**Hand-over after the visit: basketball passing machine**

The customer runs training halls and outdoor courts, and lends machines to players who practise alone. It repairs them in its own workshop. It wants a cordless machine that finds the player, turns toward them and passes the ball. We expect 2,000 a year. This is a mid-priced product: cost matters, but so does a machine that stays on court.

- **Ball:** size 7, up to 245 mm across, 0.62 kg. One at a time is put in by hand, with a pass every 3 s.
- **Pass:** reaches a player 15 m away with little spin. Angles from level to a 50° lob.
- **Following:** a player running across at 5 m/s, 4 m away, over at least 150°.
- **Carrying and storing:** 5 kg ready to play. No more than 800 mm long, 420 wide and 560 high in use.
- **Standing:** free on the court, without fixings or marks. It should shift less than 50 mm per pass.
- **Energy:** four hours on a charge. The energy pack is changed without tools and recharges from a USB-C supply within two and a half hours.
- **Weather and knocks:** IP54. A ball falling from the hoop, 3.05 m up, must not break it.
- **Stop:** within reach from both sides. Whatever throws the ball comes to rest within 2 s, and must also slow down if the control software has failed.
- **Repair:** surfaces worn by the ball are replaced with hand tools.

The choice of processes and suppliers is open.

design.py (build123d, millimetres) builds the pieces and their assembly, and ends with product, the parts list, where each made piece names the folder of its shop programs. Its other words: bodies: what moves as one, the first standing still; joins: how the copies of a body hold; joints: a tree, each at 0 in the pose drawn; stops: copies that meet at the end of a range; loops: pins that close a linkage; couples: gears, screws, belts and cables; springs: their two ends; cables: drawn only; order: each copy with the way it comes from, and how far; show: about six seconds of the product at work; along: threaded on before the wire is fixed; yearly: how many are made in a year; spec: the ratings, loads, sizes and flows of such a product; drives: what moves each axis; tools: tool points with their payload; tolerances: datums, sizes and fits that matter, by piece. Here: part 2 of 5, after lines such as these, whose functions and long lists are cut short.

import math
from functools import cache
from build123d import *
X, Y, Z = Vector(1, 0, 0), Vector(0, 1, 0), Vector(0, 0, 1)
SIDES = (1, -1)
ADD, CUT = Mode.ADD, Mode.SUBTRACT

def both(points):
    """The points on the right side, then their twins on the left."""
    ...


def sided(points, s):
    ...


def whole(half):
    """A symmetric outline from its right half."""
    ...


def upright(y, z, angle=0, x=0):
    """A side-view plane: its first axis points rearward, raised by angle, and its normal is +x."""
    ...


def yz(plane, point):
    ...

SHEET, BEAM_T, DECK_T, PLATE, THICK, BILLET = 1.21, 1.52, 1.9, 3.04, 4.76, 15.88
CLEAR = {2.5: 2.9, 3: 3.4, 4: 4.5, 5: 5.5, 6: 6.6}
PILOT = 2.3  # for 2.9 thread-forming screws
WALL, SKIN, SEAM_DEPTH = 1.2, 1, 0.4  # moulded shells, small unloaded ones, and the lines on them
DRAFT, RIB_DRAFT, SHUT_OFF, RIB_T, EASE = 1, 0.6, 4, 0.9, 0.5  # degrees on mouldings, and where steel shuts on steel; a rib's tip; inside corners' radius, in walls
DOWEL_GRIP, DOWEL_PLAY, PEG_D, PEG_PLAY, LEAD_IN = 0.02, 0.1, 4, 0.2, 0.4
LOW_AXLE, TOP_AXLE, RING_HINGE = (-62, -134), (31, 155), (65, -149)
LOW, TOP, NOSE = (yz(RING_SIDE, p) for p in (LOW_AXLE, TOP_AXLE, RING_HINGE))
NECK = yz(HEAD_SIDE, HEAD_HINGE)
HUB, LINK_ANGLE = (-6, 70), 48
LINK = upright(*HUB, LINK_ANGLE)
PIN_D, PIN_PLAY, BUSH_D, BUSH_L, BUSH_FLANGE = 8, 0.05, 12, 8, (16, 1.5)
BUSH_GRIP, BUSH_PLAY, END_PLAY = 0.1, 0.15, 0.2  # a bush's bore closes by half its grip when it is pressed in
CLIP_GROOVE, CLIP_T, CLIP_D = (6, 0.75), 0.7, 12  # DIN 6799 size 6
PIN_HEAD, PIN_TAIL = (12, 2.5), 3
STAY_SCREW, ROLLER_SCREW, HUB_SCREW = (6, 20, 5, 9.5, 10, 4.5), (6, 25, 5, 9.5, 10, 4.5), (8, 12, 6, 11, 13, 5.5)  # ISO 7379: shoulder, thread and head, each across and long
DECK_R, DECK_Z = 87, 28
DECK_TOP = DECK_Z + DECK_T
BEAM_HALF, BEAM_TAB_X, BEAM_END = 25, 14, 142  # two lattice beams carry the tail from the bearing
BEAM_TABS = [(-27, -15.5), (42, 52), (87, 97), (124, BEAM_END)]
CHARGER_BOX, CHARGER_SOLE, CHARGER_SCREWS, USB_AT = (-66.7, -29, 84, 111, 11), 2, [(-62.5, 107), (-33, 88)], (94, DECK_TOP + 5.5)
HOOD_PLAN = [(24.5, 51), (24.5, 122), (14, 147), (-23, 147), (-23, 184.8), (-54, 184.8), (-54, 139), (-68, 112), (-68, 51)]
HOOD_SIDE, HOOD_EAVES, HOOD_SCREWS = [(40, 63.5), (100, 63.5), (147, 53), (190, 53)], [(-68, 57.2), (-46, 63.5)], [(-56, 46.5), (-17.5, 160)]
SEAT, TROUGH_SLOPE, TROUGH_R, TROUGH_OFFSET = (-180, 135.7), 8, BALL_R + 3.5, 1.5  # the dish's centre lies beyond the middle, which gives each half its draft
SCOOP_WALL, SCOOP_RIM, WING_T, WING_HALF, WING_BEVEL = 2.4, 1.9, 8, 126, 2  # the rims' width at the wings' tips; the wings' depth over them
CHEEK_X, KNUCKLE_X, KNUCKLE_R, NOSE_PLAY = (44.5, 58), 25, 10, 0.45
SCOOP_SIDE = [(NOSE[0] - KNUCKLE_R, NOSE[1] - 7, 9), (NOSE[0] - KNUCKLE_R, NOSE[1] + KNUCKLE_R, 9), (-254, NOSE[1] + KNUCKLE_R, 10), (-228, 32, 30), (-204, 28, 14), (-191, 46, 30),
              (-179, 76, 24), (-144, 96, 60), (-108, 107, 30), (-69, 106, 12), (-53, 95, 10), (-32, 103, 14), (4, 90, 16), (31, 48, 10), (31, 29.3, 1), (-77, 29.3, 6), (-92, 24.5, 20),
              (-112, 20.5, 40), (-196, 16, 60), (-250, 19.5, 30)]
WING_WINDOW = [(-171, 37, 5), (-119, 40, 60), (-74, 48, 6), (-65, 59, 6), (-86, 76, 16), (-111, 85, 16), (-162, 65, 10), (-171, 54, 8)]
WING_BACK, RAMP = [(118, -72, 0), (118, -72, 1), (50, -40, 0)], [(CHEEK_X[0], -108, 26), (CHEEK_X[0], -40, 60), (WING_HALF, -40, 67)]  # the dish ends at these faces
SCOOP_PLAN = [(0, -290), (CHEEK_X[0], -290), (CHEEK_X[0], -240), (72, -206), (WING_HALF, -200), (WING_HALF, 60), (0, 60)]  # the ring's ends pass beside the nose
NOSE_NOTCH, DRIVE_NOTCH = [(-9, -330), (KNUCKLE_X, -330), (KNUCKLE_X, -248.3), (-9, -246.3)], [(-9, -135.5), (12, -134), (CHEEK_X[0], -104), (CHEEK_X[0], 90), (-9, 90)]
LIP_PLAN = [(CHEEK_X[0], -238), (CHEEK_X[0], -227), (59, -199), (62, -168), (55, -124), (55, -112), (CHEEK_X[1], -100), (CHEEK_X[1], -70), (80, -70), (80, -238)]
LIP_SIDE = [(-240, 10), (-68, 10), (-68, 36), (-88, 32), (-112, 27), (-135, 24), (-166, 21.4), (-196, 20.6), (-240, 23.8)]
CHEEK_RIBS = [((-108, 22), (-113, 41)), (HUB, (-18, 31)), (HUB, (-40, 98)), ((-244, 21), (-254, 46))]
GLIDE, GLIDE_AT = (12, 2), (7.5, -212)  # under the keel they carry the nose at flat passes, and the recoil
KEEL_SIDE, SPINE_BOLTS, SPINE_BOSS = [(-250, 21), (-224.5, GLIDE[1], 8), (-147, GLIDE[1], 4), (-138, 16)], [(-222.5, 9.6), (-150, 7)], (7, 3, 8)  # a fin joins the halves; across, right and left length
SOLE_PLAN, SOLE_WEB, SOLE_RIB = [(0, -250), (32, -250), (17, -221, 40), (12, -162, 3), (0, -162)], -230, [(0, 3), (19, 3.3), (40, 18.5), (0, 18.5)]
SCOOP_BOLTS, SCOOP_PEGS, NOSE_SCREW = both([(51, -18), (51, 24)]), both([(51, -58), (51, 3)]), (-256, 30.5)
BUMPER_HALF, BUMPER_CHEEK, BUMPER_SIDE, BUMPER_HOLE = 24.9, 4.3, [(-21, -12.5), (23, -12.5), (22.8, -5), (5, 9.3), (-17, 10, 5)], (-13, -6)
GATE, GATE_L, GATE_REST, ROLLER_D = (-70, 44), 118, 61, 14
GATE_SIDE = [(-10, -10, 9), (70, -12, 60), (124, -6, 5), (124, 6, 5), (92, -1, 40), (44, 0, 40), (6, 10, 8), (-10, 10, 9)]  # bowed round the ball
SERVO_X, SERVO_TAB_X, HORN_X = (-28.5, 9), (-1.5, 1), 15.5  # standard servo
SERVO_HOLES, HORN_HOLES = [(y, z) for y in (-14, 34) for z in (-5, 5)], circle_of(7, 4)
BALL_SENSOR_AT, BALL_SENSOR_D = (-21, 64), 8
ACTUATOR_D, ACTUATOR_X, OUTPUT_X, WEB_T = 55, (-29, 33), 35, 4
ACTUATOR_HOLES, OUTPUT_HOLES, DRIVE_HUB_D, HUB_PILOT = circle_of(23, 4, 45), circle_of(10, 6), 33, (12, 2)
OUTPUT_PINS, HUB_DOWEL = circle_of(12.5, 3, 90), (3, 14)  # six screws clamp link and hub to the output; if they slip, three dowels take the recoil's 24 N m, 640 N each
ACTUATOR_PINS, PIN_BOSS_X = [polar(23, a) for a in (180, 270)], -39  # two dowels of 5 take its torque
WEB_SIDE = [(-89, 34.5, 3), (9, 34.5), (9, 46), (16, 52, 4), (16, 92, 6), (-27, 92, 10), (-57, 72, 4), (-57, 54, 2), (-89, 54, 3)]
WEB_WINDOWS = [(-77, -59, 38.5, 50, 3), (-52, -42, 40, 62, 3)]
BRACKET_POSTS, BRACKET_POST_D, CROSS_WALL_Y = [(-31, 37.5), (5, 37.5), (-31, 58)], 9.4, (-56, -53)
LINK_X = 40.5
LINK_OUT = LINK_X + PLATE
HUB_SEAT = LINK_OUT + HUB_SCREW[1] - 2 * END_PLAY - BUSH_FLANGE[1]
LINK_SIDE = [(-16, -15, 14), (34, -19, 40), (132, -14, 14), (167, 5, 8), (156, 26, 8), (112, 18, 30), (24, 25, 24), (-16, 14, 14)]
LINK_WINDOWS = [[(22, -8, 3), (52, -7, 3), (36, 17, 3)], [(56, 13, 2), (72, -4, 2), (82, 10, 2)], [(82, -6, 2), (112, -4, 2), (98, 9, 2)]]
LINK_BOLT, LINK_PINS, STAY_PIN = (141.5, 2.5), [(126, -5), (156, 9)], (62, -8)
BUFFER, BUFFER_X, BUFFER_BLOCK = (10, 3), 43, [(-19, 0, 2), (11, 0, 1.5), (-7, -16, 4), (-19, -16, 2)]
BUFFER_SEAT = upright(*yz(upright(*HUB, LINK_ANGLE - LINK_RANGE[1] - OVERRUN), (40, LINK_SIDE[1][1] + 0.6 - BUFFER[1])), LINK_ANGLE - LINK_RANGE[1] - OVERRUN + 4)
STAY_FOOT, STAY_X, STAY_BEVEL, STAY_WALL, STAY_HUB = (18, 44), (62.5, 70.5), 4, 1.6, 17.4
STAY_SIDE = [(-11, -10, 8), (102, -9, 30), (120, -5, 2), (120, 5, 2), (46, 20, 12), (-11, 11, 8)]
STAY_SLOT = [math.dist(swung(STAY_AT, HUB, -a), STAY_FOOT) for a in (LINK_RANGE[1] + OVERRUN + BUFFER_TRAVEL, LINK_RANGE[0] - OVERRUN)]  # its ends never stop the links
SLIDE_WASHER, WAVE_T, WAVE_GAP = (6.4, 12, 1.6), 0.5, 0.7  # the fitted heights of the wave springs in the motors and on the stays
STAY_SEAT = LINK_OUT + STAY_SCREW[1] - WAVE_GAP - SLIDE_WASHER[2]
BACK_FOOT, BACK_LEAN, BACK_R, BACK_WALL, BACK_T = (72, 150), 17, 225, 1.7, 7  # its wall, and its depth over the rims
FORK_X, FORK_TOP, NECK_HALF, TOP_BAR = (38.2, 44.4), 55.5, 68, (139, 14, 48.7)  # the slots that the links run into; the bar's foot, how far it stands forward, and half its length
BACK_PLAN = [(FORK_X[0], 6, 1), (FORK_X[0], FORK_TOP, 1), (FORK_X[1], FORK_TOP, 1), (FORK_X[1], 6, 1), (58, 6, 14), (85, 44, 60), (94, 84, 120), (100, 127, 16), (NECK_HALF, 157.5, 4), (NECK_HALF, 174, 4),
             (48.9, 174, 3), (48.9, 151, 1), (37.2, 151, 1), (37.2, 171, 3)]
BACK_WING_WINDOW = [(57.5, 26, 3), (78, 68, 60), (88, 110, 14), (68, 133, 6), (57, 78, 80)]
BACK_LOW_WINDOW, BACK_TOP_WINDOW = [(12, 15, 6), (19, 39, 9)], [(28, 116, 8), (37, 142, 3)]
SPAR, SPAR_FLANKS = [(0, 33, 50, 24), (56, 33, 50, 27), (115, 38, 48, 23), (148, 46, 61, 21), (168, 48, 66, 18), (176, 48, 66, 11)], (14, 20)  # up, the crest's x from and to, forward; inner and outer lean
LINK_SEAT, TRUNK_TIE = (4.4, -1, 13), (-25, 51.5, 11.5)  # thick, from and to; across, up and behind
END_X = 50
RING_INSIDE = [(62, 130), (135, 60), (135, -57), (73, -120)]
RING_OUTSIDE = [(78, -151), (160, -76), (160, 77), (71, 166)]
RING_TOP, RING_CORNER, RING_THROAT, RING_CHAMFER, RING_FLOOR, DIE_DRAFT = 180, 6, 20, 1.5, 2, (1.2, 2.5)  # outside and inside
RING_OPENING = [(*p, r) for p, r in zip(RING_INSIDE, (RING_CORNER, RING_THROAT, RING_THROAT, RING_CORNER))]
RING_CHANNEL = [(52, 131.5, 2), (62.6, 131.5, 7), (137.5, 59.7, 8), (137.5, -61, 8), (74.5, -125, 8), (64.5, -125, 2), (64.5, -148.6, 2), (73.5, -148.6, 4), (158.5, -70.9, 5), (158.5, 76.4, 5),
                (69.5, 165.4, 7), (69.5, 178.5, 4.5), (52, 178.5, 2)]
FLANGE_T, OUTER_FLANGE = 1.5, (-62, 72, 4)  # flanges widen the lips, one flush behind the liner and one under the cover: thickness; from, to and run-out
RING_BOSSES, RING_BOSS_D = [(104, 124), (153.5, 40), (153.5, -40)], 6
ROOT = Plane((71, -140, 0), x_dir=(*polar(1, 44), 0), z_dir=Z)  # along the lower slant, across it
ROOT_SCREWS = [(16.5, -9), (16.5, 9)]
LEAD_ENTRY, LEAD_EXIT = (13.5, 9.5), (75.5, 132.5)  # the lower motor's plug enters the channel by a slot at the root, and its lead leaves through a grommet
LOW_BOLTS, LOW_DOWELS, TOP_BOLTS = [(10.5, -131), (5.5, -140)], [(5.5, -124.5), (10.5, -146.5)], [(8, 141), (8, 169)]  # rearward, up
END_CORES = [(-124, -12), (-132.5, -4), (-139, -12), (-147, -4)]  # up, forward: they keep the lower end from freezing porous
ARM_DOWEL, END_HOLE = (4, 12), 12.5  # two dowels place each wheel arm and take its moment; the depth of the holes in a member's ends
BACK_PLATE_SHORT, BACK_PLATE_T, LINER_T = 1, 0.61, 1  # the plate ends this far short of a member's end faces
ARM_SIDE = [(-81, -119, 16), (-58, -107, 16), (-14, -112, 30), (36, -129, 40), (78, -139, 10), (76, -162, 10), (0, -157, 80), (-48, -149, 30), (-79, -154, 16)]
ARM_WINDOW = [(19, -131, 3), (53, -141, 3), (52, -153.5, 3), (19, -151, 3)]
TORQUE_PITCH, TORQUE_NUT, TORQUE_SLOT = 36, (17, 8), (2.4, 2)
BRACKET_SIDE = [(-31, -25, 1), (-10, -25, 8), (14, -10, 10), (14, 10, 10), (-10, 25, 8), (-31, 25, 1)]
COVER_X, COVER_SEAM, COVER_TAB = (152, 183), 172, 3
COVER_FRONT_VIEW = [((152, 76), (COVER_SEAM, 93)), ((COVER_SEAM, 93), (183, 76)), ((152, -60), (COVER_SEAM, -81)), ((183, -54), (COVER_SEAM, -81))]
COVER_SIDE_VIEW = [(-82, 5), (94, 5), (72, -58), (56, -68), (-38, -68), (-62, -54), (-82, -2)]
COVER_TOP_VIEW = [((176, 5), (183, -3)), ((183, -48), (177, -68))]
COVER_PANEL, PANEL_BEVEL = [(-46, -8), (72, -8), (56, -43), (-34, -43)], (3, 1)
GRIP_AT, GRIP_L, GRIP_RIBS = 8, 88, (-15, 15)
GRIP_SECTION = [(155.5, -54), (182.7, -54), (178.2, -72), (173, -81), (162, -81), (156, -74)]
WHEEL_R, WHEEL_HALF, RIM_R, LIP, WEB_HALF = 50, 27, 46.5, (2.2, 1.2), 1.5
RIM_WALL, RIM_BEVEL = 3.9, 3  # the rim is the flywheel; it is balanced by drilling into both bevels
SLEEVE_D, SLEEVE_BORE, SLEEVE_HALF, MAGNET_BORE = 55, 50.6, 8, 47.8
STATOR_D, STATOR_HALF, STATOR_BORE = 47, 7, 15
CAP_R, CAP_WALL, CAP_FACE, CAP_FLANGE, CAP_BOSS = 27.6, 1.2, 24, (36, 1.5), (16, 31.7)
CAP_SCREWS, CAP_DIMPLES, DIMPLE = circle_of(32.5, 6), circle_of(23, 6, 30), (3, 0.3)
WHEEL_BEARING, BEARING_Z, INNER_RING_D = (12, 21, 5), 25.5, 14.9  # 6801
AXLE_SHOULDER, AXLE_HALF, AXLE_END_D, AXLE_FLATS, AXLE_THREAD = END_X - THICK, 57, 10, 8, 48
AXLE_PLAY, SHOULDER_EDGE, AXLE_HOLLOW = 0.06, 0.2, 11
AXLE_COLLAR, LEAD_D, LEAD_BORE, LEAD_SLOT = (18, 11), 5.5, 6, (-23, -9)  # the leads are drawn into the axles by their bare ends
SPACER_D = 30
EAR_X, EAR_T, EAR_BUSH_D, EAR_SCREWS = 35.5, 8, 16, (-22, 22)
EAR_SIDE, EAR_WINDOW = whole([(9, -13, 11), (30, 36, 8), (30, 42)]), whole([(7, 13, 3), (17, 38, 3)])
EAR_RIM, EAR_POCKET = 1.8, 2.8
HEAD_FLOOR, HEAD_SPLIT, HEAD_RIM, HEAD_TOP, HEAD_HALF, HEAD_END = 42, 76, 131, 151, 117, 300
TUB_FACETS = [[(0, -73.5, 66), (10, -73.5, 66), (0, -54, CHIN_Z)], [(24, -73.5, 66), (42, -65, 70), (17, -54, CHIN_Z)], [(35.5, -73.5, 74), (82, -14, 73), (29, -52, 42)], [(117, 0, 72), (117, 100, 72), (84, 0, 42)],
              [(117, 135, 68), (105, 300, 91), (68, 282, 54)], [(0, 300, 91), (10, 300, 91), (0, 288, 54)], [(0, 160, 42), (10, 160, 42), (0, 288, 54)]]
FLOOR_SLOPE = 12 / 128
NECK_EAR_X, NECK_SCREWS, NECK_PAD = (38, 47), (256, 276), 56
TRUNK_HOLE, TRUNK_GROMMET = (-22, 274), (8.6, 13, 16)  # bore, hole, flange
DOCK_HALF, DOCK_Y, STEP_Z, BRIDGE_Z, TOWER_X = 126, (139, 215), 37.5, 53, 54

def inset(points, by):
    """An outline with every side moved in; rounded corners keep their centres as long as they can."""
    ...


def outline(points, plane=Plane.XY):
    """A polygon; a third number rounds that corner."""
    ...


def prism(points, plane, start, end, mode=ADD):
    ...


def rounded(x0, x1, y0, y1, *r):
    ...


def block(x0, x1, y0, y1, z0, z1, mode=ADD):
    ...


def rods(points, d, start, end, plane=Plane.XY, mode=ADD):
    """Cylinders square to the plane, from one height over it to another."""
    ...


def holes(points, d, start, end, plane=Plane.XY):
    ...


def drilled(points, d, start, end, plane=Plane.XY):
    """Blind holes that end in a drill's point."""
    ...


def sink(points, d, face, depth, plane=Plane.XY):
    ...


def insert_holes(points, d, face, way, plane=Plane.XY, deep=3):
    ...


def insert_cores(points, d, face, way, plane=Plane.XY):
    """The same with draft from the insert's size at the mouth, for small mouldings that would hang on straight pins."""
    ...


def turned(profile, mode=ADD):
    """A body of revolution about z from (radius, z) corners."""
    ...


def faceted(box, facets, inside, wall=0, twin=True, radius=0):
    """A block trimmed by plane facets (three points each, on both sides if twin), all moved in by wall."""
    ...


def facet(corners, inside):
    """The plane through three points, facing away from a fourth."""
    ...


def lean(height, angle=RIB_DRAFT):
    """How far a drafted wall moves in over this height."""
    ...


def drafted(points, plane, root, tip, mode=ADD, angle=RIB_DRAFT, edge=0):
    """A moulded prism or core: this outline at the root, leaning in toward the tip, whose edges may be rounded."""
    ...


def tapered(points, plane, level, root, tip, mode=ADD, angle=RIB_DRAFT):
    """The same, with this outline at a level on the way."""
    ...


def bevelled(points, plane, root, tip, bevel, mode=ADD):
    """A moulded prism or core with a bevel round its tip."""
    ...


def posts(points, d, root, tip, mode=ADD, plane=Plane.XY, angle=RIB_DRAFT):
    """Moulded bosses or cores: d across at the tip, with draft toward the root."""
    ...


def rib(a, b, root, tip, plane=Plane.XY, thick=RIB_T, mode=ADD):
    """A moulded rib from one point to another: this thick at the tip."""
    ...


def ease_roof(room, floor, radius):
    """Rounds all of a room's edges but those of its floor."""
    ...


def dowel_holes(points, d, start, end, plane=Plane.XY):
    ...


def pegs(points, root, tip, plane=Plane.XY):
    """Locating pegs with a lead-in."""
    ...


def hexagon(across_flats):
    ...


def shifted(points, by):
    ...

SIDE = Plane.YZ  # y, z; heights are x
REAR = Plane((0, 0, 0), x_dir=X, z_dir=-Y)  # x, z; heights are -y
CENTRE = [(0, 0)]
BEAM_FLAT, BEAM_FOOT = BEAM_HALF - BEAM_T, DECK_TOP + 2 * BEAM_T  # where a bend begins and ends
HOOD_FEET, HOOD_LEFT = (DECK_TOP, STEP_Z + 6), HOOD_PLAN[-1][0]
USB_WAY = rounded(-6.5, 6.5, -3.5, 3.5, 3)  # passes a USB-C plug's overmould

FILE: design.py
def hood_body(wall):
    with BuildPart() as solid:
        drafted(inset([(*p, 2.4) for p in HOOD_PLAN], wall), Plane.XY, DECK_TOP, 2 * HOOD_SIDE[0][1])
        prism([(HOOD_SIDE[0][0], DECK_TOP), *shifted(HOOD_SIDE, (0, -wall)), (HOOD_SIDE[-1][0], DECK_TOP)], SIDE, -DECK_R, DECK_R, Mode.INTERSECT)
        prism([(HOOD_EAVES[0][0], 0), *shifted([*HOOD_EAVES, (HOOD_EAVES[1][0], 70), (DECK_R, 70)], (0, -wall)), (DECK_R, 0)], REAR, -200, 0, Mode.INTERSECT)
        if wall:
            ease_roof(solid, DECK_TOP, EASE * wall)
    return solid.part


def hood_notches():
    """Where the hood's walls give way to the tail beams, the dock and the looms."""
    (right, front), back = HOOD_PLAN[0], HOOD_PLAN[4][1]
    with BuildPart() as solid:
        for box, top in (((-BEAM_HALF - BEAM_T - 3, right - 2, front - 8, front + 8), HOOD_SIDE[0][1] - 2), ((0, right + 8, front - 8, BEAM_TABS[1][1] + 1), BEAM_FOOT + 1),
                         ((0, right + 8, BEAM_TABS[2][0] - 1, DOCK_Y[0]), BEAM_FOOT + 1), ((-DECK_R, right + 8, DOCK_Y[0] - 1.4, back + 8), STEP_Z),
                         ((HOOD_PLAN[5][0] + 1.2, HOOD_PLAN[4][0] - 1.2, back - 8, back + 8), BRIDGE_Z - 1.8)):
            drafted(rounded(*box), Plane.XY, DECK_TOP, top, angle=SHUT_OFF)
    return solid.part


def make_deck_hood():  # keeps rain and hands off the pan motor, the relay, the charger and the looms
    with BuildPart() as part:
        add(hood_body(0))
        prism(shifted(rounded(-4.5, 4.5, -4, 5.5, 1), HOOD_SCREWS[0]), Plane.XY, DECK_TOP, DECK_TOP + 2)
        drafted(shifted(rounded(-6.4, 5.7, -5.7, 5.7, 2), HOOD_SCREWS[1]), Plane.XY, STEP_Z, HOOD_FEET[1] + 2)  # a cup over the dock's boss
        add(hood_body(SKIN), mode=CUT)
        add(hood_notches(), mode=CUT)
        posts(HOOD_SCREWS[1:], 7.4, STEP_Z, HOOD_FEET[1], CUT)
        prism(shifted(USB_WAY, USB_AT), SIDE, HOOD_LEFT, HOOD_LEFT + 2 * SKIN, CUT)
        for at, z in zip(HOOD_SCREWS, HOOD_FEET):
            holes([at], CLEAR[3], z, z + 2)
    return part.part


# ---- Scoop, gate and nose

ARM_X = AXLE_SHOULDER + SHEET
LOW_END_X = ARM_X + PLATE
NOSE_X = ARM_X - NOSE_PLAY - BUSH_FLANGE[1]
SERVO_SCREWS, ACTUATOR_SCREWS, ACTUATOR_DOWELS = shifted(SERVO_HOLES, GATE), shifted(ACTUATOR_HOLES, HUB), shifted(ACTUATOR_PINS, HUB)
WEB_X = ACTUATOR_X[0] - WEB_T, ACTUATOR_X[0]
RIGHT_BOLTS, RIGHT_PEGS, SPINE_SEAT, NOSE_SEAT = SCOOP_BOLTS[:2], SCOOP_PEGS[:2], SPINE_BOSS[1], KNUCKLE_X + 4.2


def trough(grow):
    """The right half of the ball's dish, which runs on rearward as a trough, grown by so much."""
    r, frame = TROUGH_R + grow, upright(*SEAT, TROUGH_SLOPE, -TROUGH_OFFSET)
    with BuildPart() as solid:
        with BuildSketch(frame):
            with BuildLine():
                CenterArc((0, 0), r, 90, 90)
                Polyline((-r, 0), (2 * r, 0), (2 * r, r), (0, r))
            make_face()
        revolve(axis=Axis(frame.origin, frame.x_dir))
        for corners in (WING_BACK, RAMP):
            split(bisect_by=facet(corners, frame.origin).offset(grow), keep=Keep.BOTTOM)
    return solid.part


def scoop_room(grow):
    """All that lies on the inner side of the right half's wall."""
    with BuildPart() as solid:
        add(trough(grow))
        for notch in (NOSE_NOTCH, DRIVE_NOTCH):
            prism(inset(notch, -grow), Plane.XY, -40, 2 * SEAT[1])
    return solid.part


@cache
def scoop_half():
    """The right half: knuckle, dish, windowed wing and cheek are one wall, with rims and ribs on its outer side."""
    (inner, outer), start, window, sole = CHEEK_X, -TROUGH_OFFSET, inset(WING_WINDOW, -SCOOP_RIM), GLIDE_AT[1]
    with BuildPart() as part:
        add(trough(WING_T))
        tapered(SCOOP_SIDE, SIDE, inner, start, WING_HALF, Mode.INTERSECT)
        tapered(WING_WINDOW, SIDE, WING_HALF, WING_HALF, start, CUT)
        add(trough(0), mode=CUT)
        chamfer([edge for edge in part.edges(Select.NEW) if edge.center().X > outer + 10 and edge.center().Y < WING_BACK[0][1] - 10], WING_BEVEL)
        with BuildPart():  # keel and cheek
            prism([*SCOOP_PLAN[:2], (inner, SEAT[0]), (outer, RAMP[0][1]), (outer, SCOOP_PLAN[-1][1]), SCOOP_PLAN[-1]], Plane.XY, 0, SEAT[1])
            tapered(SCOOP_SIDE, SIDE, inner, start, WING_HALF, Mode.INTERSECT)
        with BuildPart(mode=CUT):
            tapered(inset(SCOOP_SIDE, SCOOP_RIM + lean(WING_HALF - inner)), SIDE, WING_HALF, WING_HALF + 1, start)
            tapered(window, SIDE, WING_HALF, start, WING_HALF + 2, CUT)
            for a, b in CHEEK_RIBS:
                rib(a, b, start, WING_HALF + 2, SIDE, SCOOP_WALL - 2 * lean(WING_HALF - inner), CUT)
            posts([NOSE], 2 * KNUCKLE_R - 1, start, outer, CUT, SIDE)
            for _, y in RIGHT_BOLTS:
                drafted(rounded(y - 5.6, y + 5.6, DECK_Z, DECK_TOP + 11, 2), SIDE, inner, outer + 1, CUT)
            add(scoop_room(SCOOP_WALL), mode=CUT)
        with BuildPart():  # the dish's belly
            add(trough(SCOOP_WALL))
            prism([(SCOOP_SIDE[-1][0], 0), (RAMP[0][1], 0), (RAMP[0][1], 23), (SEAT[0], 18), (SCOOP_SIDE[-1][0], 21)], SIDE, start, outer, Mode.INTERSECT)
        drafted(KEEL_SIDE, SIDE, 0, SCOOP_WALL)
        with BuildPart():
            rib((sole, 0), (sole, SCOOP_SIDE[-1][1]), 0, inner, SIDE, SCOOP_WALL)
            prism(SOLE_RIB, REAR, 0, -SCOOP_PLAN[0][1], Mode.INTERSECT)
        with BuildPart():
            drafted(KEEL_SIDE, SIDE, 0, inner)
            with BuildPart(mode=CUT):
                tapered(shifted(KEEL_SIDE, (SCOOP_WALL / 3, SCOOP_WALL)), SIDE, SOLE_RIB[1][0], inner, 0)
                rib((SOLE_WEB, 0), (SOLE_WEB, SEAT[1]), 0, inner, SIDE, SCOOP_RIM, CUT)
            prism(SOLE_PLAN, Plane.XY, 0, SEAT[1], Mode.INTERSECT)
        posts([HUB], BUSH_D + 6, inner, HUB_SEAT, plane=SIDE)
        posts([NOSE_SCREW], 7, KNUCKLE_X, NOSE_SEAT, plane=SIDE)
        posts([STAY_FOOT], 13.5, inner, outer, plane=SIDE)
        drafted(BUFFER_BLOCK, BUFFER_SEAT, inner, BUFFER_X + 7.5)
        add(scoop_room(0), mode=CUT)
        prism(SCOOP_PLAN, Plane.XY, 0, SEAT[1], Mode.INTERSECT)
        drafted(BUFFER_BLOCK, BUFFER_SEAT, inner, BUFFER_X - BUFFER[0] / 2)
        drafted(inset(BUFFER_BLOCK, 3.4), BUFFER_SEAT, outer, BUFFER_X - 2, CUT)
        posts([STAY_FOOT], 13.5, inner, LINK_OUT - 3.5, plane=SIDE)
        block(0, outer, -DECK_R + 9, DECK_R, DECK_Z, DECK_TOP, CUT)
        with BuildPart(mode=CUT):
            prism(LIP_PLAN, Plane.XY, 0, SEAT[1])
            drafted(LIP_SIDE, SIDE, outer + 10, inner - 1, Mode.INTERSECT)
        add(pegs(RIGHT_PEGS, DECK_TOP, DECK_Z))
        holes([NOSE, HUB], BUSH_D, KNUCKLE_X, outer, SIDE)
        posts([HUB], BUSH_D + 7, outer + 1, HUB_SEAT, CUT, SIDE)
        holes([STAY_FOOT], STAY_SCREW[0] + 0.2, 0, outer, SIDE)
        drafted(shifted(hexagon(8.3), STAY_FOOT), SIDE, LINK_OUT - 3.5, LINK_OUT, CUT)  # holds the stay's nut
        holes([NOSE_SCREW], CLEAR[3], 0, NOSE_SEAT, SIDE)
        insert_holes(RIGHT_BOLTS, 5, DECK_TOP, 1, deep=2)
    return part.part


def make_right_scoop_frame():
    with BuildPart() as part:
        add(scoop_half())
        posts(SPINE_BOLTS, SPINE_BOSS[0], 0, SPINE_SEAT, plane=SIDE)
        holes(SPINE_BOLTS, CLEAR[3], 0, SPINE_SEAT, SIDE)
    return part.part


def make_left_scoop_frame():
    with BuildPart() as part:
        add(mirror(scoop_half(), Plane.YZ, mode=Mode.PRIVATE))
        posts(SPINE_BOLTS, SPINE_BOSS[0], 0, -SPINE_BOSS[2], plane=SIDE)
        holes(SPINE_BOLTS, PILOT, 0, -SPINE_BOSS[2], SIDE)
        posts(BRACKET_POSTS, BRACKET_POST_D, -CHEEK_X[0], -CHEEK_X[0] - 4, plane=SIDE)
        holes(BRACKET_POSTS, CLEAR[4], -CHEEK_X[0], -CHEEK_X[0] - 4, SIDE)
    return part.part


def make_drive_bracket():  # carries the elevation actuator, the gate's servo and the ball sensor
    (back, face), (x, z), post = WEB_X, BALL_SENSOR_AT, SERVO_TAB_X[0]
    with BuildPart() as part:
        drafted(WEB_SIDE, SIDE, face, back)
        for window in WEB_WINDOWS:
            drafted(rounded(*window), SIDE, back, face, CUT)
        posts([HUB], 32, back, face, CUT, SIDE)
        posts(BRACKET_POSTS, BRACKET_POST_D, face, -CHEEK_X[0], plane=SIDE)
        posts(ACTUATOR_DOWELS, 11.5, back, PIN_BOSS_X, plane=SIDE)
        posts(SERVO_SCREWS, 6.6, face, post, plane=SIDE)
        for a, b in (SERVO_SCREWS[:2], SERVO_SCREWS[2:]):
            rib(a, b, face, post, SIDE, 1.8)
        drafted(rounded(*CROSS_WALL_Y, z - 7, z + 7), SIDE, face, x + 5)
        prism([(x - 4.2, z - 4.2, 4.1), (x + 6, z - 4.4), (x + 6, z + 4.4), (x - 4.2, z + 4.2, 4.1)], REAR, -CROSS_WALL_Y[0], -CROSS_WALL_Y[1], CUT)
        holes(ACTUATOR_SCREWS, CLEAR[4], back, face, SIDE)
        dowel_holes(ACTUATOR_DOWELS, 5, PIN_BOSS_X, face, SIDE)
        posts(SERVO_SCREWS, PILOT, post, face + 1, CUT, SIDE)
        insert_cores(BRACKET_POSTS, 4, -CHEEK_X[0], 1, SIDE)
        posts(BRACKET_POSTS, 4, -CHEEK_X[0], face - 2, CUT, SIDE)
    return part.part


BUMPER = upright(*NOSE)


def bumper_room():
    """The nose block is hollow from below."""
    half, (front, low), back = BUMPER_HALF - BUMPER_CHEEK, BUMPER_SIDE[0], BUMPER_SIDE[1][0]
    with BuildPart() as solid:
        drafted(shifted(rounded(-half, half, front + 2.6, back - 2), (0, NOSE[0])), Plane.XY, NOSE[1] + low, NOSE[1] + KNUCKLE_R)
        prism([(front + 2.2, low), (back, low), (back, -9), (4, 6.5), (front + 6, 7.4, 3)], BUMPER, -half, half, Mode.INTERSECT)
        with Locations((0, *SEAT)):
            Sphere(TROUGH_R + 1.8, mode=CUT)
    return solid.part


def make_nose_block():
    with BuildPart() as part:
        prism(BUMPER_SIDE, BUMPER, -BUMPER_HALF, BUMPER_HALF)
        chamfer([edge for k in (0, -1) for edge in part.edges().group_by(Axis.X)[k] if edge.center().Z > NOSE[1] - 12], 0.8)
        with Locations((0, *SEAT)):  # the dish runs out on it
            Sphere(TROUGH_R, mode=CUT)
        add(bumper_room(), mode=CUT)
        for at, d in ((CENTRE, PIN_D + 0.4), ([BUMPER_HOLE], 4)):
            holes(at, d, -BUMPER_HALF, BUMPER_HALF, BUMPER)
        holes([NOSE_SCREW], PILOT, -BUMPER_HALF, BUMPER_HALF, SIDE)
    return part.part


def make_gate_arm():
    with BuildPart() as part:
        prism(GATE_SIDE, Plane.XY, 0, DECK_T)
        holes(HORN_HOLES, CLEAR[3], 0, DECK_T)
        holes([(0, 0)], 6, 0, DECK_T)
        holes([(GATE_L, 0)], ROLLER_SCREW[2] + 0.1, 0, DECK_T)
    return part.part


ROLLER_BORE, ROLLER_L = ROLLER_SCREW[0] / 2 + 0.1, ROLLER_SCREW[1] - 2 * END_PLAY
GATE_ROLLER = [(ROLLER_BORE, 0), (ROLLER_D / 2, 0), (ROLLER_D / 2, ROLLER_L), (ROLLER_BORE, ROLLER_L)]


def make_gate_roller():
    with BuildPart() as part:
        turned(GATE_ROLLER)
    return part.part


# ---- Pivots, links, stays and cradle


def bush_profile(bore, d, length, flange_d, bevel=LEAD_IN):
    r = (d + BUSH_GRIP) / 2
    face, mouth = BUSH_FLANGE[1], bore / 2 + bevel
    return [(mouth, -length), (r - LEAD_IN, -length), (r, 0.8 - length), (r, 0), (flange_d / 2, 0), (flange_d / 2, face - 0.8), (flange_d / 2 - 0.8, face),
            (mouth, face), (bore / 2, face - bevel), (bore / 2, bevel - length)]


PIVOT_BUSH, EAR_BUSH = bush_profile(PIN_D + BUSH_PLAY, BUSH_D, BUSH_L, BUSH_FLANGE[0]), bush_profile(WHEEL_BEARING[0] + BUSH_PLAY, EAR_BUSH_D, EAR_T, 20, 0.25)


def make_pivot_bush():
    with BuildPart() as part:
        turned(PIVOT_BUSH)
    return part.part


def make_ear_bush():
    with BuildPart() as part:
        turned(EAR_BUSH)
    return part.part


def clip_end(face):
    """A pin's end beyond a face: the E-clip's groove and a lead-in."""
    r, start = (PIN_D - PIN_PLAY) / 2, face + END_PLAY
    stop, end = start + CLIP_GROOVE[1], face + PIN_TAIL
    return [(r, start), (CLIP_GROOVE[0] / 2, start), (CLIP_GROOVE[0] / 2, stop), (r, stop), (r, end - 0.6), (r - 0.6, end)]


def pin_profile(half):
    top = -half - PIN_HEAD[1]
    return [(0, top), (PIN_HEAD[0] / 2, top), (PIN_HEAD[0] / 2, -half), ((PIN_D - PIN_PLAY) / 2, -half), *clip_end(half), (0, half + PIN_TAIL)]


def make_nose_pin():
    with BuildPart() as part:
        turned(pin_profile(LOW_END_X))
    return part.part


def make_head_pin():
    with BuildPart() as part:
        turned(pin_profile(NECK_HALF + END_PLAY))
    return part.part


HUB_L = LINK_X - OUTPUT_X
DRIVE_HUB = [(HUB_PILOT[0] / 2 - 0.4, -HUB_PILOT[1]), (HUB_PILOT[0] / 2 - 0.02, 0.4 - HUB_PILOT[1]), (HUB_PILOT[0] / 2 - 0.02, 0), (DRIVE_HUB_D / 2, 0), (DRIVE_HUB_D / 2, HUB_L)]


def make_drive_hub():
    with BuildPart() as part:
        turned([(HUB_SCREW[2] / 2, -HUB_PILOT[1]), *DRIVE_HUB, (HUB_SCREW[2] / 2, HUB_L)])
        holes(OUTPUT_HOLES, CLEAR[3], 0, HUB_L)
        dowel_holes(OUTPUT_PINS, HUB_DOWEL[0], 0, HUB_L)
    return part.part


def make_lattice_link():
    with BuildPart() as part:
        prism(LINK_SIDE, Plane.XY, 0, PLATE)
        for window in LINK_WINDOWS:
            prism(window, Plane.XY, 0, PLATE, CUT)
        holes(CENTRE, HUB_SCREW[2], 0, PLATE)
        holes(OUTPUT_HOLES, CLEAR[3], 0, PLATE)
        sink(OUTPUT_HOLES, 6.8, PLATE, -3.4)
        holes(OUTPUT_PINS, HUB_DOWEL[0], 0, PLATE)
        holes([LINK_BOLT], CLEAR[4], 0, PLATE)
        holes(LINK_PINS, 4, 0, PLATE)
        holes([STAY_PIN], STAY_SCREW[2] + 0.1, 0, PLATE)
    return part.part


def make_right_stay():  # a bevelled blade; the head of a screw in the link runs in a groove on its inner side
    (inner, outer), way = STAY_X, STAY_SCREW[4] / 2 + 0.2
    groove = rounded(STAY_SLOT[0] - way, STAY_SLOT[1] + way, -way, way, way - 0.2)
    with BuildPart() as part:
        bevelled(STAY_SIDE, Plane.XY, inner, outer, STAY_BEVEL)
        with BuildPart(mode=CUT):
            bevelled(inset(STAY_SIDE, STAY_WALL), Plane.XY, inner, outer - STAY_WALL, STAY_BEVEL - 1)
            drafted(inset(groove, -STAY_WALL), Plane.XY, outer, inner, CUT)
            posts(CENTRE, STAY_HUB, outer, inner, CUT)
        drafted(inset(groove, -0.07), Plane.XY, inner, outer - STAY_WALL, CUT)
        posts(CENTRE, STAY_HUB - 1, inner, CHEEK_X[1])
        posts(CENTRE, SLIDE_WASHER[1] + 0.8, outer, STAY_SEAT, CUT)
        holes(CENTRE, STAY_SCREW[0] + 0.2, CHEEK_X[1], STAY_SEAT)
    return part.part


def make_left_stay():
    with BuildPart() as part:
        add(mirror(make_right_stay(), Plane.XY, mode=Mode.PRIVATE))
    return part.part

CRADLE_BOLT, CRADLE_DOWELS, SEAT_X = yz(LINK, LINK_BOLT), [yz(LINK, p) for p in LINK_PINS], LINK_X - LINK_SEAT[0]
BACK_SIDE = upright(*BACK_FOOT, -BACK_LEAN)
CRADLE_NECK, FORK_BOLT, *FORK_DOWELS = (tuple(BACK_SIDE.to_local_coords(Vector(0, *p)))[:2] for p in (NECK, CRADLE_BOLT, *CRADLE_DOWELS))
BACK_SPAN = -20, 32  # behind and ahead of all of it
BACK_WINDOWS = [BACK_WING_WINDOW, sided(BACK_WING_WINDOW, -1), whole(BACK_LOW_WINDOW), whole(BACK_TOP_WINDOW)]


def spar_section(inner, outer, crest):
    return [(inner - lean(crest + BACK_T, SPAR_FLANKS[0]), BACK_T), (inner, -crest, 2.6), (outer, -crest, 6), (outer + lean(crest + BACK_T, SPAR_FLANKS[1]), BACK_T)]


def cradle_face(wall):
    """All that lies behind the cradle's sculpted face, or behind its wall: a dish with two spars and a top bar."""
    with BuildPart() as solid:
        block(-BACK_R / 2, BACK_R / 2, -BACK_SPAN[1], -BACK_SPAN[0], 0, 180)
        holes([(0, -BACK_R)], 2 * (BACK_R + wall), 0, 180)
        with BuildPart():
            drafted(inset(rounded(-TOP_BAR[2], TOP_BAR[2], TOP_BAR[0], 180), wall), REAR, -5, BACK_SPAN[1])
            holes([(0, -BACK_R - TOP_BAR[1])], 2 * (BACK_R + wall), 0, 180)
        for s in SIDES:
            loft([outline(sided(inset(spar_section(*sizes), wall), s), Plane.XY.offset(min(z, SPAR[-1][0] - wall))) for z, *sizes in SPAR], ruled=True)
    return solid.part


def cradle_depth():
    """All that lies ahead of the rims' edges."""
    with BuildPart() as solid:
        rods([(0, -BACK_R)], 2 * (BACK_R + BACK_T), -BACK_R, BACK_R)
        rods([CRADLE_NECK], 2 * KNUCKLE_R, -NECK_HALF - 1, NECK_HALF + 1, SIDE)
        for s in SIDES:
            posts([CRADLE_NECK], 2 * (KNUCKLE_R - lean(1, 80)), s * (NECK_HALF + 1), s * (NECK_HALF + 2), plane=SIDE, angle=80)
    return solid.part


def cradle_shell():
    """One shell, hollow from behind, before its holes."""
    (back, front), (x, up, behind), seat = BACK_SPAN, TRUNK_TIE, (BACK_PLAN[0][1] + 1, FORK_TOP - 1)
    with BuildPart() as part:
        tapered(whole(BACK_PLAN), REAR, 0, back, front)
        for window in BACK_WINDOWS:
            tapered(window, REAR, 0, front, back, CUT)
        add(cradle_face(0), mode=Mode.INTERSECT)
        add(cradle_depth(), mode=Mode.INTERSECT)
        with BuildPart(mode=CUT):
            tapered(inset(whole(BACK_PLAN), BACK_WALL), REAR, 0, back, front)
            for window in BACK_WINDOWS:
                tapered(inset(window, -BACK_WALL), REAR, 0, front, back, CUT)
            add(cradle_face(BACK_WALL), mode=Mode.INTERSECT)
        with BuildPart():  # the walls beside the links are thicker, and a fork on one holds the trunk
            for s in SIDES:
                tapered(sided(rounded(SEAT_X, FORK_X[0] - 0.3, *seat), s), REAR, -FORK_BOLT[0], front, -LINK_SEAT[2])
            rib((-FORK_X[0] + 1, up), (x + 9, up), front, -behind - 1, REAR, 1.6)
            prism([(x - 6, behind - 5.6, 5), (x + 6, behind - 5.6, 5), (x + 6.3, behind + 2), (x - 6.3, behind + 2)], Plane.XY, up - 2, up + 2, CUT)
            add(cradle_face(BACK_WALL / 2), mode=Mode.INTERSECT)
        for s in SIDES:  # a flat seat for each link
            with BuildPart():
                tapered(rounded(-NECK_HALF, NECK_HALF, *seat), REAR, -FORK_BOLT[0], -LINK_SEAT[1], -LINK_SEAT[2])
                block(s * (SEAT_X + 1), s * LINK_X, back, front, 0, FORK_TOP, Mode.INTERSECT)
    return part.part


def make_cradle_frame():
    with BuildPart() as part:
        add(cradle_shell())
        for s in SIDES:
            holes([FORK_BOLT], CLEAR[4], s * (SEAT_X - 1), s * LINK_X, SIDE)
            dowel_holes(FORK_DOWELS, 4, s * (SEAT_X - 1), s * LINK_X, SIDE)
        holes([CRADLE_NECK], PIN_D, -NECK_HALF - 1, NECK_HALF + 1, SIDE)
    return part.part


# ---- Ring


def member_outline(beyond=0, flange=0):
    outside, top, low = [(*p, RING_CORNER) for p in RING_OUTSIDE], END_X - beyond, LOW_END_X - beyond
    opening = inset([(0, RING_INSIDE[0][1]), *RING_OPENING, (0, RING_INSIDE[-1][1])], flange)[1:-1]
    if flange:
        x, (start, end, run_out) = RING_OUTSIDE[1][0], OUTER_FLANGE
        outside[2:2] = [(x, start), (x + flange, start + run_out), (x + flange, end - run_out), (x, end)]
    return [(top, opening[0][1]), *opening, (low, opening[-1][1]), (low, RING_OUTSIDE[0][1]), *outside, (RING_OUTSIDE[-1][0], RING_TOP, RING_CORNER), (top, RING_TOP)]


def on_root(points):
    return [tuple(ROOT.from_local_coords(p))[:2] for p in points]


BACK_PLATE_SCREWS, COVER_SCREWS = [RING_BOSSES[0], *on_root(ROOT_SCREWS)], RING_BOSSES[1:]


END_HOLES = [([(u, -w) for w, u in points], d, face) for points, d, face in ((LOW_BOLTS, 5, LOW_END_X), (LOW_DOWELS, ARM_DOWEL[0] - DOWEL_GRIP, LOW_END_X), (TOP_BOLTS, 4, END_X))]


@cache
def member_casting():
    """The right member before its holes: a channel that is open to the back."""
    (outside, inside), boss = DIE_DRAFT, RING_BOSS_D / 2
    with BuildPart() as part:
        drafted(member_outline(2), Plane.XY, -BILLET, 0, angle=outside)
        inner = Wire.make_polygon([(0, RING_INSIDE[0][1]), *RING_INSIDE, (0, RING_INSIDE[-1][1])], close=False)
        chamfer([e for e in part.edges().group_by(Axis.Z)[-1] if e.center().X > END_X + 1 and inner.distance_to(e.center()) > 5], RING_CHAMFER)
        drafted(member_outline(2, LINER_T), Plane.XY, -BILLET, FLANGE_T - BILLET, angle=outside)
        for face, u in ((END_X, RING_TOP), (LOW_END_X, -RING_TOP)):
            block(0, face, 0, 1.1 * u, -BILLET, 0, CUT)
        with BuildPart(mode=CUT):
            drafted(RING_CHANNEL, Plane.XY, -BILLET, -RING_FLOOR, angle=inside, edge=0.8)
            for at, angle in zip(BACK_PLATE_SCREWS + COVER_SCREWS, (45, -46, 134, 0, 0)):
                tapered(rounded(-boss, 3 * boss, -boss, boss, boss - 0.2), Plane(Pos(*at) * Rot(0, 0, angle)), -BILLET, 0, -BILLET, CUT, inside)
            for _, u in TOP_BOLTS:
                drafted(rounded(0, END_X + END_HOLE + 3, u - 4.2, u + 4.2, 3), Plane.XY, 0, 3.5 - BILLET, CUT, inside, 2)
        posts(END_CORES, 2.7, LOW_END_X, LOW_END_X + END_HOLE - 1, CUT, SIDE, inside)
    return part.part


def make_right_ring_member():
    with BuildPart() as part:
        add(member_casting())
        drilled(BACK_PLATE_SCREWS + COVER_SCREWS, 3, -BILLET, 11 - BILLET)
        for points, d, face in END_HOLES:
            drilled(points, d, face, face + END_HOLE, SIDE)
    return part.part


def make_left_ring_member():
    with BuildPart() as part:
        add(mirror(make_right_ring_member(), Plane.YZ, mode=Mode.PRIVATE))
    return part.part


def make_ring_back_plate():  # bonded to the member's bare lips with a toughened epoxy, it closes the channel against twist from end to end
    with BuildPart() as part:
        prism(member_outline(-BACK_PLATE_SHORT, LINER_T), Plane.XY, 0, BACK_PLATE_T)
        with BuildSketch(ROOT):
            SlotOverall(*LEAD_ENTRY)
        extrude(amount=BACK_PLATE_T, mode=CUT)
        holes([LEAD_EXIT], TRUNK_GROMMET[1], 0, BACK_PLATE_T)
        holes(BACK_PLATE_SCREWS + COVER_SCREWS, CLEAR[3], 0, BACK_PLATE_T)
    return part.part


def liner_room(wall):
    """The ring's opening, moved in by a wall, and all that lies beyond the liner's ends."""
    (top_x, top), (low_x, low), slope = RING_INSIDE[0], RING_INSIDE[-1], DIE_DRAFT[0]
    with BuildPart() as solid:
        tapered(inset([(low_x / 2, top), *RING_OPENING, (low_x / 2, low)], wall), Plane.XY, -BILLET, 0, FLANGE_T - BILLET, angle=slope)
        if wall:
            drafted([(low_x / 3, low - 9), (low_x + 3, low - 9), (low_x + 3, low + 20), (top_x + 3, top - 20), (top_x + 3, top + 9), (low_x / 3, top + 9)], Plane.XY, 0, -BILLET, angle=SHUT_OFF)
    return solid.part


def make_right_ring_liner():  # it leans with the member's inner wall
    with BuildPart() as part:
        add(liner_room(0))
        add(liner_room(LINER_T), mode=CUT)
    return part.part


def make_left_ring_liner():
    with BuildPart() as part:
        add(mirror(make_right_ring_liner(), Plane.YZ, mode=Mode.PRIVATE))
    return part.part


TORQUE_AT = (LOW_AXLE[0] + TORQUE_PITCH, LOW_AXLE[1])
LEAD_SLIT = [(-14, -2.8), (0, -2.8), (0, 2.8), (-14, 2.8)]  # a motor lead slips in sideways; its plug passes bearing, nut, arm, bracket window and ring channel


def axle_hole():
    """It follows an axle's end closely, so that the shoulder bears all round it."""
    with BuildSketch() as sketch:
        Circle(AXLE_END_D / 2 + AXLE_PLAY)
        Rectangle(2 * AXLE_END_D, AXLE_FLATS + 2 * AXLE_PLAY, mode=Mode.INTERSECT)
        add(outline(LEAD_SLIT))
    return sketch.sketch


def make_wheel_arm():  # the axle's reamed seat fixes the wheels' gap
    with BuildPart() as part:
        prism(ARM_SIDE, Plane.XY, 0, PLATE)
        prism(ARM_WINDOW, Plane.XY, 0, PLATE, CUT)
        holes([LOW_AXLE], AXLE_END_D, 0, PLATE)
        holes([RING_HINGE], PIN_D, 0, PLATE)
        holes(LOW_DOWELS, ARM_DOWEL[0], 0, PLATE)
        holes([TORQUE_AT], CLEAR[5], 0, PLATE)
        holes(LOW_BOLTS, CLEAR[5], 0, PLATE)
    return part.part


def make_torque_arm():  # hard steel: it is also the collar between the axle's shoulder and the wheel arm
    with BuildPart() as part:
        prism([(-9, -10, 6), (12, -8, 20), (TORQUE_PITCH + 6, -4.5, 4), (TORQUE_PITCH + 6, 4.5, 4), (12, 8, 20), (-9, 10, 6)], Plane.XY, 0, SHEET)
        extrude(axle_hole(), amount=SHEET, mode=CUT)
        holes([(TORQUE_PITCH, 0)], CLEAR[5], 0, SHEET)
    return part.part


TORQUE_NUT_OUTSIDE = [(TORQUE_NUT[0] / 2, 0), (TORQUE_NUT[0] / 2, TORQUE_NUT[1] - 3), (TORQUE_NUT[0] / 2 - 2, TORQUE_NUT[1] - 1), (5, TORQUE_NUT[1] - 1), (5, TORQUE_NUT[1])]


def make_torque_nut():
    with BuildPart() as part:
        turned([(2.5, 0), *TORQUE_NUT_OUTSIDE, (2.5, TORQUE_NUT[1])])
        block(-TORQUE_NUT[0], TORQUE_NUT[0], -TORQUE_SLOT[0] / 2, TORQUE_SLOT[0] / 2, TORQUE_NUT[1] - TORQUE_SLOT[1], TORQUE_NUT[1], CUT)
    return part.part


BRACKET_BOLTS = [(w - TOP_AXLE[0], u - TOP_AXLE[1]) for w, u in TOP_BOLTS]
BRACKET_WINDOW = rounded(-27, -11, -7.5, 7.5, 4)


def make_top_bracket():
    with BuildPart() as part:
        prism(BRACKET_SIDE, Plane.XY, 0, THICK)
        extrude(axle_hole(), amount=THICK, mode=CUT)
        prism(BRACKET_WINDOW, Plane.XY, 0, THICK, CUT)
        holes(BRACKET_BOLTS, CLEAR[4], 0, THICK)
        sink(BRACKET_BOLTS, 9, 0, 4.5)
    return part.part


COVER_SEAT = -BILLET - BACK_PLATE_T
COVER_EDGE, GRIP_X = RING_OUTSIDE[1][0] + 0.2, GRIP_SECTION[0][0]


def cover_body(wall, way):
    """The pod's outer (way 1) or inner (way -1) half; with a wall, the room inside."""
    facets = [[(*a, 0), (*b, 0), (*a, 1)] for a, b in COVER_FRONT_VIEW[way > 0::2]] + [[(a[0], 0, a[1]), (b[0], 0, b[1]), (a[0], 1, a[1])] for a, b in COVER_TOP_VIEW]
    with BuildPart() as solid:
        add(faceted((*COVER_X, -100, 100, -100, 20), facets, (168, 0, -20), wall, twin=False))
        drafted(inset(COVER_SIDE_VIEW, wall), SIDE, COVER_SEAM, COVER_SEAM + way * 25, Mode.INTERSECT)
    return solid.part


def make_right_ring_cover():
    face, (wide, deep) = COVER_X[1], PANEL_BEVEL
    with BuildPart() as part:
        add(cover_body(0, 1))
        with BuildPart(mode=CUT):
            add(cover_body(SKIN, 1))
            loft([outline(inset(COVER_PANEL, by), SIDE.offset(x - SKIN)) for by, x in ((-0.2, face), (wide - 0.2, face - deep))], mode=CUT)
        loft([outline(inset(COVER_PANEL, by), SIDE.offset(x)) for by, x in ((0, face), (wide, face - deep))], mode=CUT)
    return part.part


def make_left_ring_cover():
    with BuildPart() as part:
        add(mirror(make_right_ring_cover(), Plane.YZ, mode=Mode.PRIVATE))
    return part.part


def member_notch(face):
    """Where a cover's inner half gives way to the ring member, as far out as this face."""
    with BuildPart() as solid:
        prism([(COVER_X[0] - 9, 0.2 + lean(18, SHUT_OFF)), (COVER_EDGE, 0.2), (face, 0.2), (face, -100), (COVER_X[0] - 9, -100)], REAR, -100, 100)
    return solid.part


def make_right_cover_back():
    with BuildPart() as part:
        add(cover_body(0, -1))
        with BuildPart(mode=CUT):
            add(cover_body(SKIN, -1))
            drafted(rounded(-100, 100, -100, COVER_SEAT), SIDE, COVER_EDGE + SKIN, COVER_X[0], CUT)
        add(member_notch(COVER_EDGE), mode=CUT)
        for x, u in COVER_SCREWS:
            prism([(x - 4, u - 4, 2), (COVER_EDGE + 0.5, u - 6), (COVER_EDGE + 0.5, u + 6), (x - 4, u + 4, 2)], Plane.XY, COVER_SEAT - COVER_TAB, COVER_SEAT)
        holes(COVER_SCREWS, CLEAR[3], COVER_SEAT - COVER_TAB, COVER_SEAT)
    return part.part


def make_left_cover_back():
    with BuildPart() as part:
        add(mirror(make_right_cover_back(), Plane.YZ, mode=Mode.PRIVATE))
    return part.part


def grip_body(wall):
    (low, mouth), (high, _) = GRIP_SECTION[:2]
    with BuildPart() as solid:
        prism(inset([(low, mouth + 4), (high + 1, mouth + 4), *((*p, 1 + WALL) for p in GRIP_SECTION[2:])], wall), REAR, -GRIP_L, GRIP_L)
        drafted(inset(rounded(0, 2 * high, -GRIP_L / 2, GRIP_L / 2), wall), Plane.XY, mouth, 2 * mouth, Mode.INTERSECT, DRAFT)
    return solid.part


def grip_saddle():
    """The cover's back, as a grip is bonded onto it."""
    (shoulder, back), mouth = COVER_TOP_VIEW[1], GRIP_SECTION[0][1] + 6
    with BuildPart() as solid:
        prism([(COVER_EDGE - 1.4, mouth), (shoulder[0], mouth), back, (COVER_EDGE, back[1])], REAR, -GRIP_L, GRIP_L)
    return solid.part


def make_ring_grip():
    with BuildPart() as part:
        add(grip_body(0))
        with BuildPart(mode=CUT):
            add(grip_body(WALL))
            for u in GRIP_RIBS:
                rib((0, u), (2 * GRIP_X, u), GRIP_SECTION[3][1], GRIP_SECTION[0][1], mode=CUT)
        add(grip_saddle(), mode=CUT)
    return part.part


# ---- Hub motors

RIM_OUTSIDE = [(RIM_R + LIP[0], -WHEEL_HALF), (RIM_R + LIP[0], LIP[1] - WHEEL_HALF), (RIM_R, LIP[1] - WHEEL_HALF)]
RIM_INSIDE = [(RIM_R - RIM_WALL + RIM_BEVEL, WHEEL_HALF), (RIM_R - RIM_WALL, WHEEL_HALF - RIM_BEVEL), (RIM_R - RIM_WALL, WEB_HALF), (SLEEVE_D / 2 + LEAD_IN, WEB_HALF), (SLEEVE_D / 2, WEB_HALF - LEAD_IN)]
RIM_PROFILE = [*RIM_OUTSIDE, *[(r, -z) for r, z in RIM_OUTSIDE[::-1]], *RIM_INSIDE, *[(r, -z) for r, z in RIM_INSIDE[::-1]]]


def make_wheel_rim():  # with its tread it is the wear part: it slides off the sleeve once the caps' screws are out
    with BuildPart() as part:
        turned(RIM_PROFILE)
        holes(CAP_SCREWS, 3, -WEB_HALF, WEB_HALF)
    return part.part


def make_tread():
    half = WHEEL_HALF - LIP[1]
    with BuildPart() as part:
        with BuildSketch(Plane.XZ):
            with BuildLine():
                Polyline((WHEEL_R - 0.6, -half), (RIM_R, -half), (RIM_R, half), (WHEEL_R - 0.6, half))
                ThreePointArc((WHEEL_R - 0.6, half), (WHEEL_R, 0), (WHEEL_R - 0.6, -half))
            make_face()
        revolve(axis=Axis.Z)
    return part.part


BEARING_END = BEARING_Z + WHEEL_BEARING[2]
CAP_SEAT = WHEEL_BEARING[1] / 2 - 0.006
CAP_REGISTER, CAP_ROOF = SLEEVE_D / 2 + CAP_WALL, CAP_FACE - 1.3
CAP_OUTSIDE = [(CAP_BOSS[0] - 1, CAP_BOSS[1]), (CAP_BOSS[0], CAP_BOSS[1] - 1), (CAP_BOSS[0], CAP_FACE), (CAP_R - 1, CAP_FACE), (CAP_R, CAP_FACE - 1), (CAP_R, SLEEVE_HALF + 2), (CAP_REGISTER, SLEEVE_HALF + 1),
               (CAP_REGISTER, WEB_HALF + CAP_FLANGE[1]), (CAP_FLANGE[0], WEB_HALF + CAP_FLANGE[1]), (CAP_FLANGE[0], WEB_HALF)]
CAP_INSIDE = [(SLEEVE_D / 2 + LEAD_IN, WEB_HALF), (SLEEVE_D / 2, WEB_HALF + LEAD_IN), (SLEEVE_D / 2, SLEEVE_HALF + 0.05), (CAP_R - CAP_WALL, SLEEVE_HALF + 0.05), (CAP_R - CAP_WALL, CAP_ROOF),
              (CAP_BOSS[0] - 1.5, CAP_ROOF), (CAP_BOSS[0] - 1.5, BEARING_Z), (CAP_SEAT + LEAD_IN, BEARING_Z), (CAP_SEAT, BEARING_Z + LEAD_IN), (CAP_SEAT, BEARING_END), (9.4, BEARING_END), (9.4, CAP_BOSS[1])]


def make_motor_cap():
    with BuildPart() as part:
        turned(CAP_OUTSIDE + CAP_INSIDE)
        holes(CAP_SCREWS, CLEAR[3], WEB_HALF, WEB_HALF + CAP_FLANGE[1])
        holes(CAP_DIMPLES, DIMPLE[0], CAP_FACE - DIMPLE[1], CAP_FACE)
    return part.part


SLEEVE_SLIP, SLEEVE_PRESS = SLEEVE_D / 2 - 0.005, SLEEVE_D / 2 + 0.015  # it is pressed into one cap, and centres the rim and the other cap
SLEEVE_OUTSIDE = [(SLEEVE_SLIP - LEAD_IN, -SLEEVE_HALF), (SLEEVE_SLIP, LEAD_IN - SLEEVE_HALF), (SLEEVE_SLIP, WEB_HALF + 0.5), (SLEEVE_PRESS, WEB_HALF + 1), (SLEEVE_PRESS, SLEEVE_HALF)]
SLEEVE_INSIDE = [(SLEEVE_BORE / 2 + LEAD_IN, -SLEEVE_HALF), (SLEEVE_BORE / 2, LEAD_IN - SLEEVE_HALF), (SLEEVE_BORE / 2, STATOR_HALF), (SLEEVE_BORE / 2 - 1, STATOR_HALF), (SLEEVE_BORE / 2 - 1, SLEEVE_HALF)]


def make_magnet_sleeve():  # its lip places the magnets over the stator
    with BuildPart() as part:
        turned(SLEEVE_OUTSIDE + SLEEVE_INSIDE[::-1])
    return part.part


PRELOAD_GAP = 0.6


def axle_end(shoulder):
    """From a bearing's shoulder to the threaded end."""
    seat, end = WHEEL_BEARING[0] / 2 - 0.005, AXLE_END_D / 2 - 0.02
    return [(seat, shoulder), (seat, AXLE_SHOULDER - 3 * SHOULDER_EDGE), (seat - SHOULDER_EDGE, AXLE_SHOULDER), (end, AXLE_SHOULDER), (end, AXLE_HALF - 0.8), (end - 0.8, AXLE_HALF)]


AXLE_NEAR = [(AXLE_COLLAR[0] / 2, STATOR_HALF), (AXLE_COLLAR[0] / 2, AXLE_COLLAR[1]), (STATOR_BORE / 2 - 0.2, AXLE_COLLAR[1]), (STATOR_BORE / 2 - 0.2, BEARING_Z), *axle_end(BEARING_Z)]
AXLE_FAR = [(STATOR_BORE / 2 - 0.02, -STATOR_HALF), (STATOR_BORE / 2 - 0.02, STATOR_HALF), (STATOR_BORE / 2 - 0.2, STATOR_HALF + 1),
            (STATOR_BORE / 2 - 0.2, BEARING_Z - PRELOAD_GAP), *axle_end(BEARING_Z - PRELOAD_GAP)]  # measured toward the far end


def make_axle():
    with BuildPart() as part:
        turned([(0, -AXLE_HALF), *[(r, -z) for r, z in AXLE_FAR[::-1]], *AXLE_NEAR, (0, AXLE_HALF)])
        for s in SIDES:
            for way in SIDES:
                block(-AXLE_END_D, AXLE_END_D, way * AXLE_FLATS / 2, way * AXLE_END_D, s * AXLE_SHOULDER, s * AXLE_HALF, CUT)
        drilled(CENTRE, LEAD_BORE, -AXLE_HALF, LEAD_SLOT[1] - 2)  # the leads' way
        drilled(CENTRE, LEAD_BORE, AXLE_HALF, AXLE_HOLLOW)  # blind, for lightness
        with BuildSketch(SIDE):
            with Locations((0, sum(LEAD_SLOT) / 2)):
                SlotOverall(LEAD_SLOT[1] - LEAD_SLOT[0], LEAD_BORE - 0.3, rotation=90)
        extrude(amount=STATOR_BORE, mode=CUT)
    return part.part


SPACER_Z = CAP_BOSS[1] + 1, AXLE_SHOULDER - END_PLAY


def make_hub_spacer():  # only a hollow cover: it has end play, so the axle nut's load never reaches it or the bearing
    (skirt, face), r, bore, foot, ease = SPACER_Z, SPACER_D / 2, WHEEL_BEARING[0] / 2 + 0.15, BEARING_END + END_PLAY, EASE * WALL
    slope = lean(face - foot, DRAFT)
    with BuildPart() as part:
        turned([(r, skirt), (r - slope, face, WALL), (bore + slope, face), (bore, foot), (INNER_RING_D / 2, foot), (INNER_RING_D / 2 + slope, face - WALL, ease),
                (r - WALL - slope, face - WALL, ease), (r - WALL, skirt)])
    return part.part


# ---- Head


def webbed(side, thick, pocket, window=None):
    """A moulded ear that parts in its middle, with the same pocket in both faces."""
    with BuildPart() as ear:
        for face in (0, thick):
            drafted(side, Plane.XY, thick / 2, face)
            if window:
                drafted(window, Plane.XY, face, thick / 2, CUT)
            extrude(pocket.moved(Pos(0, 0, face)), amount=EAR_POCKET, dir=Z * (thick / 2 - face), mode=CUT)
    return ear.part


def ear_pocket(side, hinge, bore, screws, top, window=None):
    with BuildSketch() as sketch:
        add(outline(inset(side, EAR_RIM)))
        if window:
            add(outline(inset(window, -EAR_RIM)), mode=CUT)
        with Locations(hinge):
            Circle(bore / 2 + EAR_RIM + 0.5, mode=CUT)
        for y in screws:
            add(outline(rounded(y - 5, y + 5, top(y) - 10, top(y) + 5)), mode=CUT)
    return Sketch([face for face in sketch.faces() if face.area > 40])


def make_head_ear():
    with BuildPart() as part:
        add(webbed(EAR_SIDE, EAR_T, ear_pocket(EAR_SIDE, CENTRE[0], EAR_BUSH_D, EAR_SCREWS, lambda y: HEAD_FLOOR, EAR_WINDOW), EAR_WINDOW))
        holes(CENTRE, EAR_BUSH_D, 0, EAR_T)
        insert_holes([(a, EAR_T / 2) for a in EAR_SCREWS], 4, -HEAD_FLOOR, 1, REAR, 2)
    return part.part


EAR_BOLTS = both([(EAR_X + EAR_T / 2, a) for a in EAR_SCREWS])


NECK_BOLTS = both([(sum(NECK_EAR_X) / 2, a) for a in NECK_SCREWS])


def floor_at(y):
    return HEAD_FLOOR + (y - TUB_FACETS[-1][0][1]) * FLOOR_SLOPE


NECK_EAR_T = NECK_EAR_X[1] - NECK_EAR_X[0]
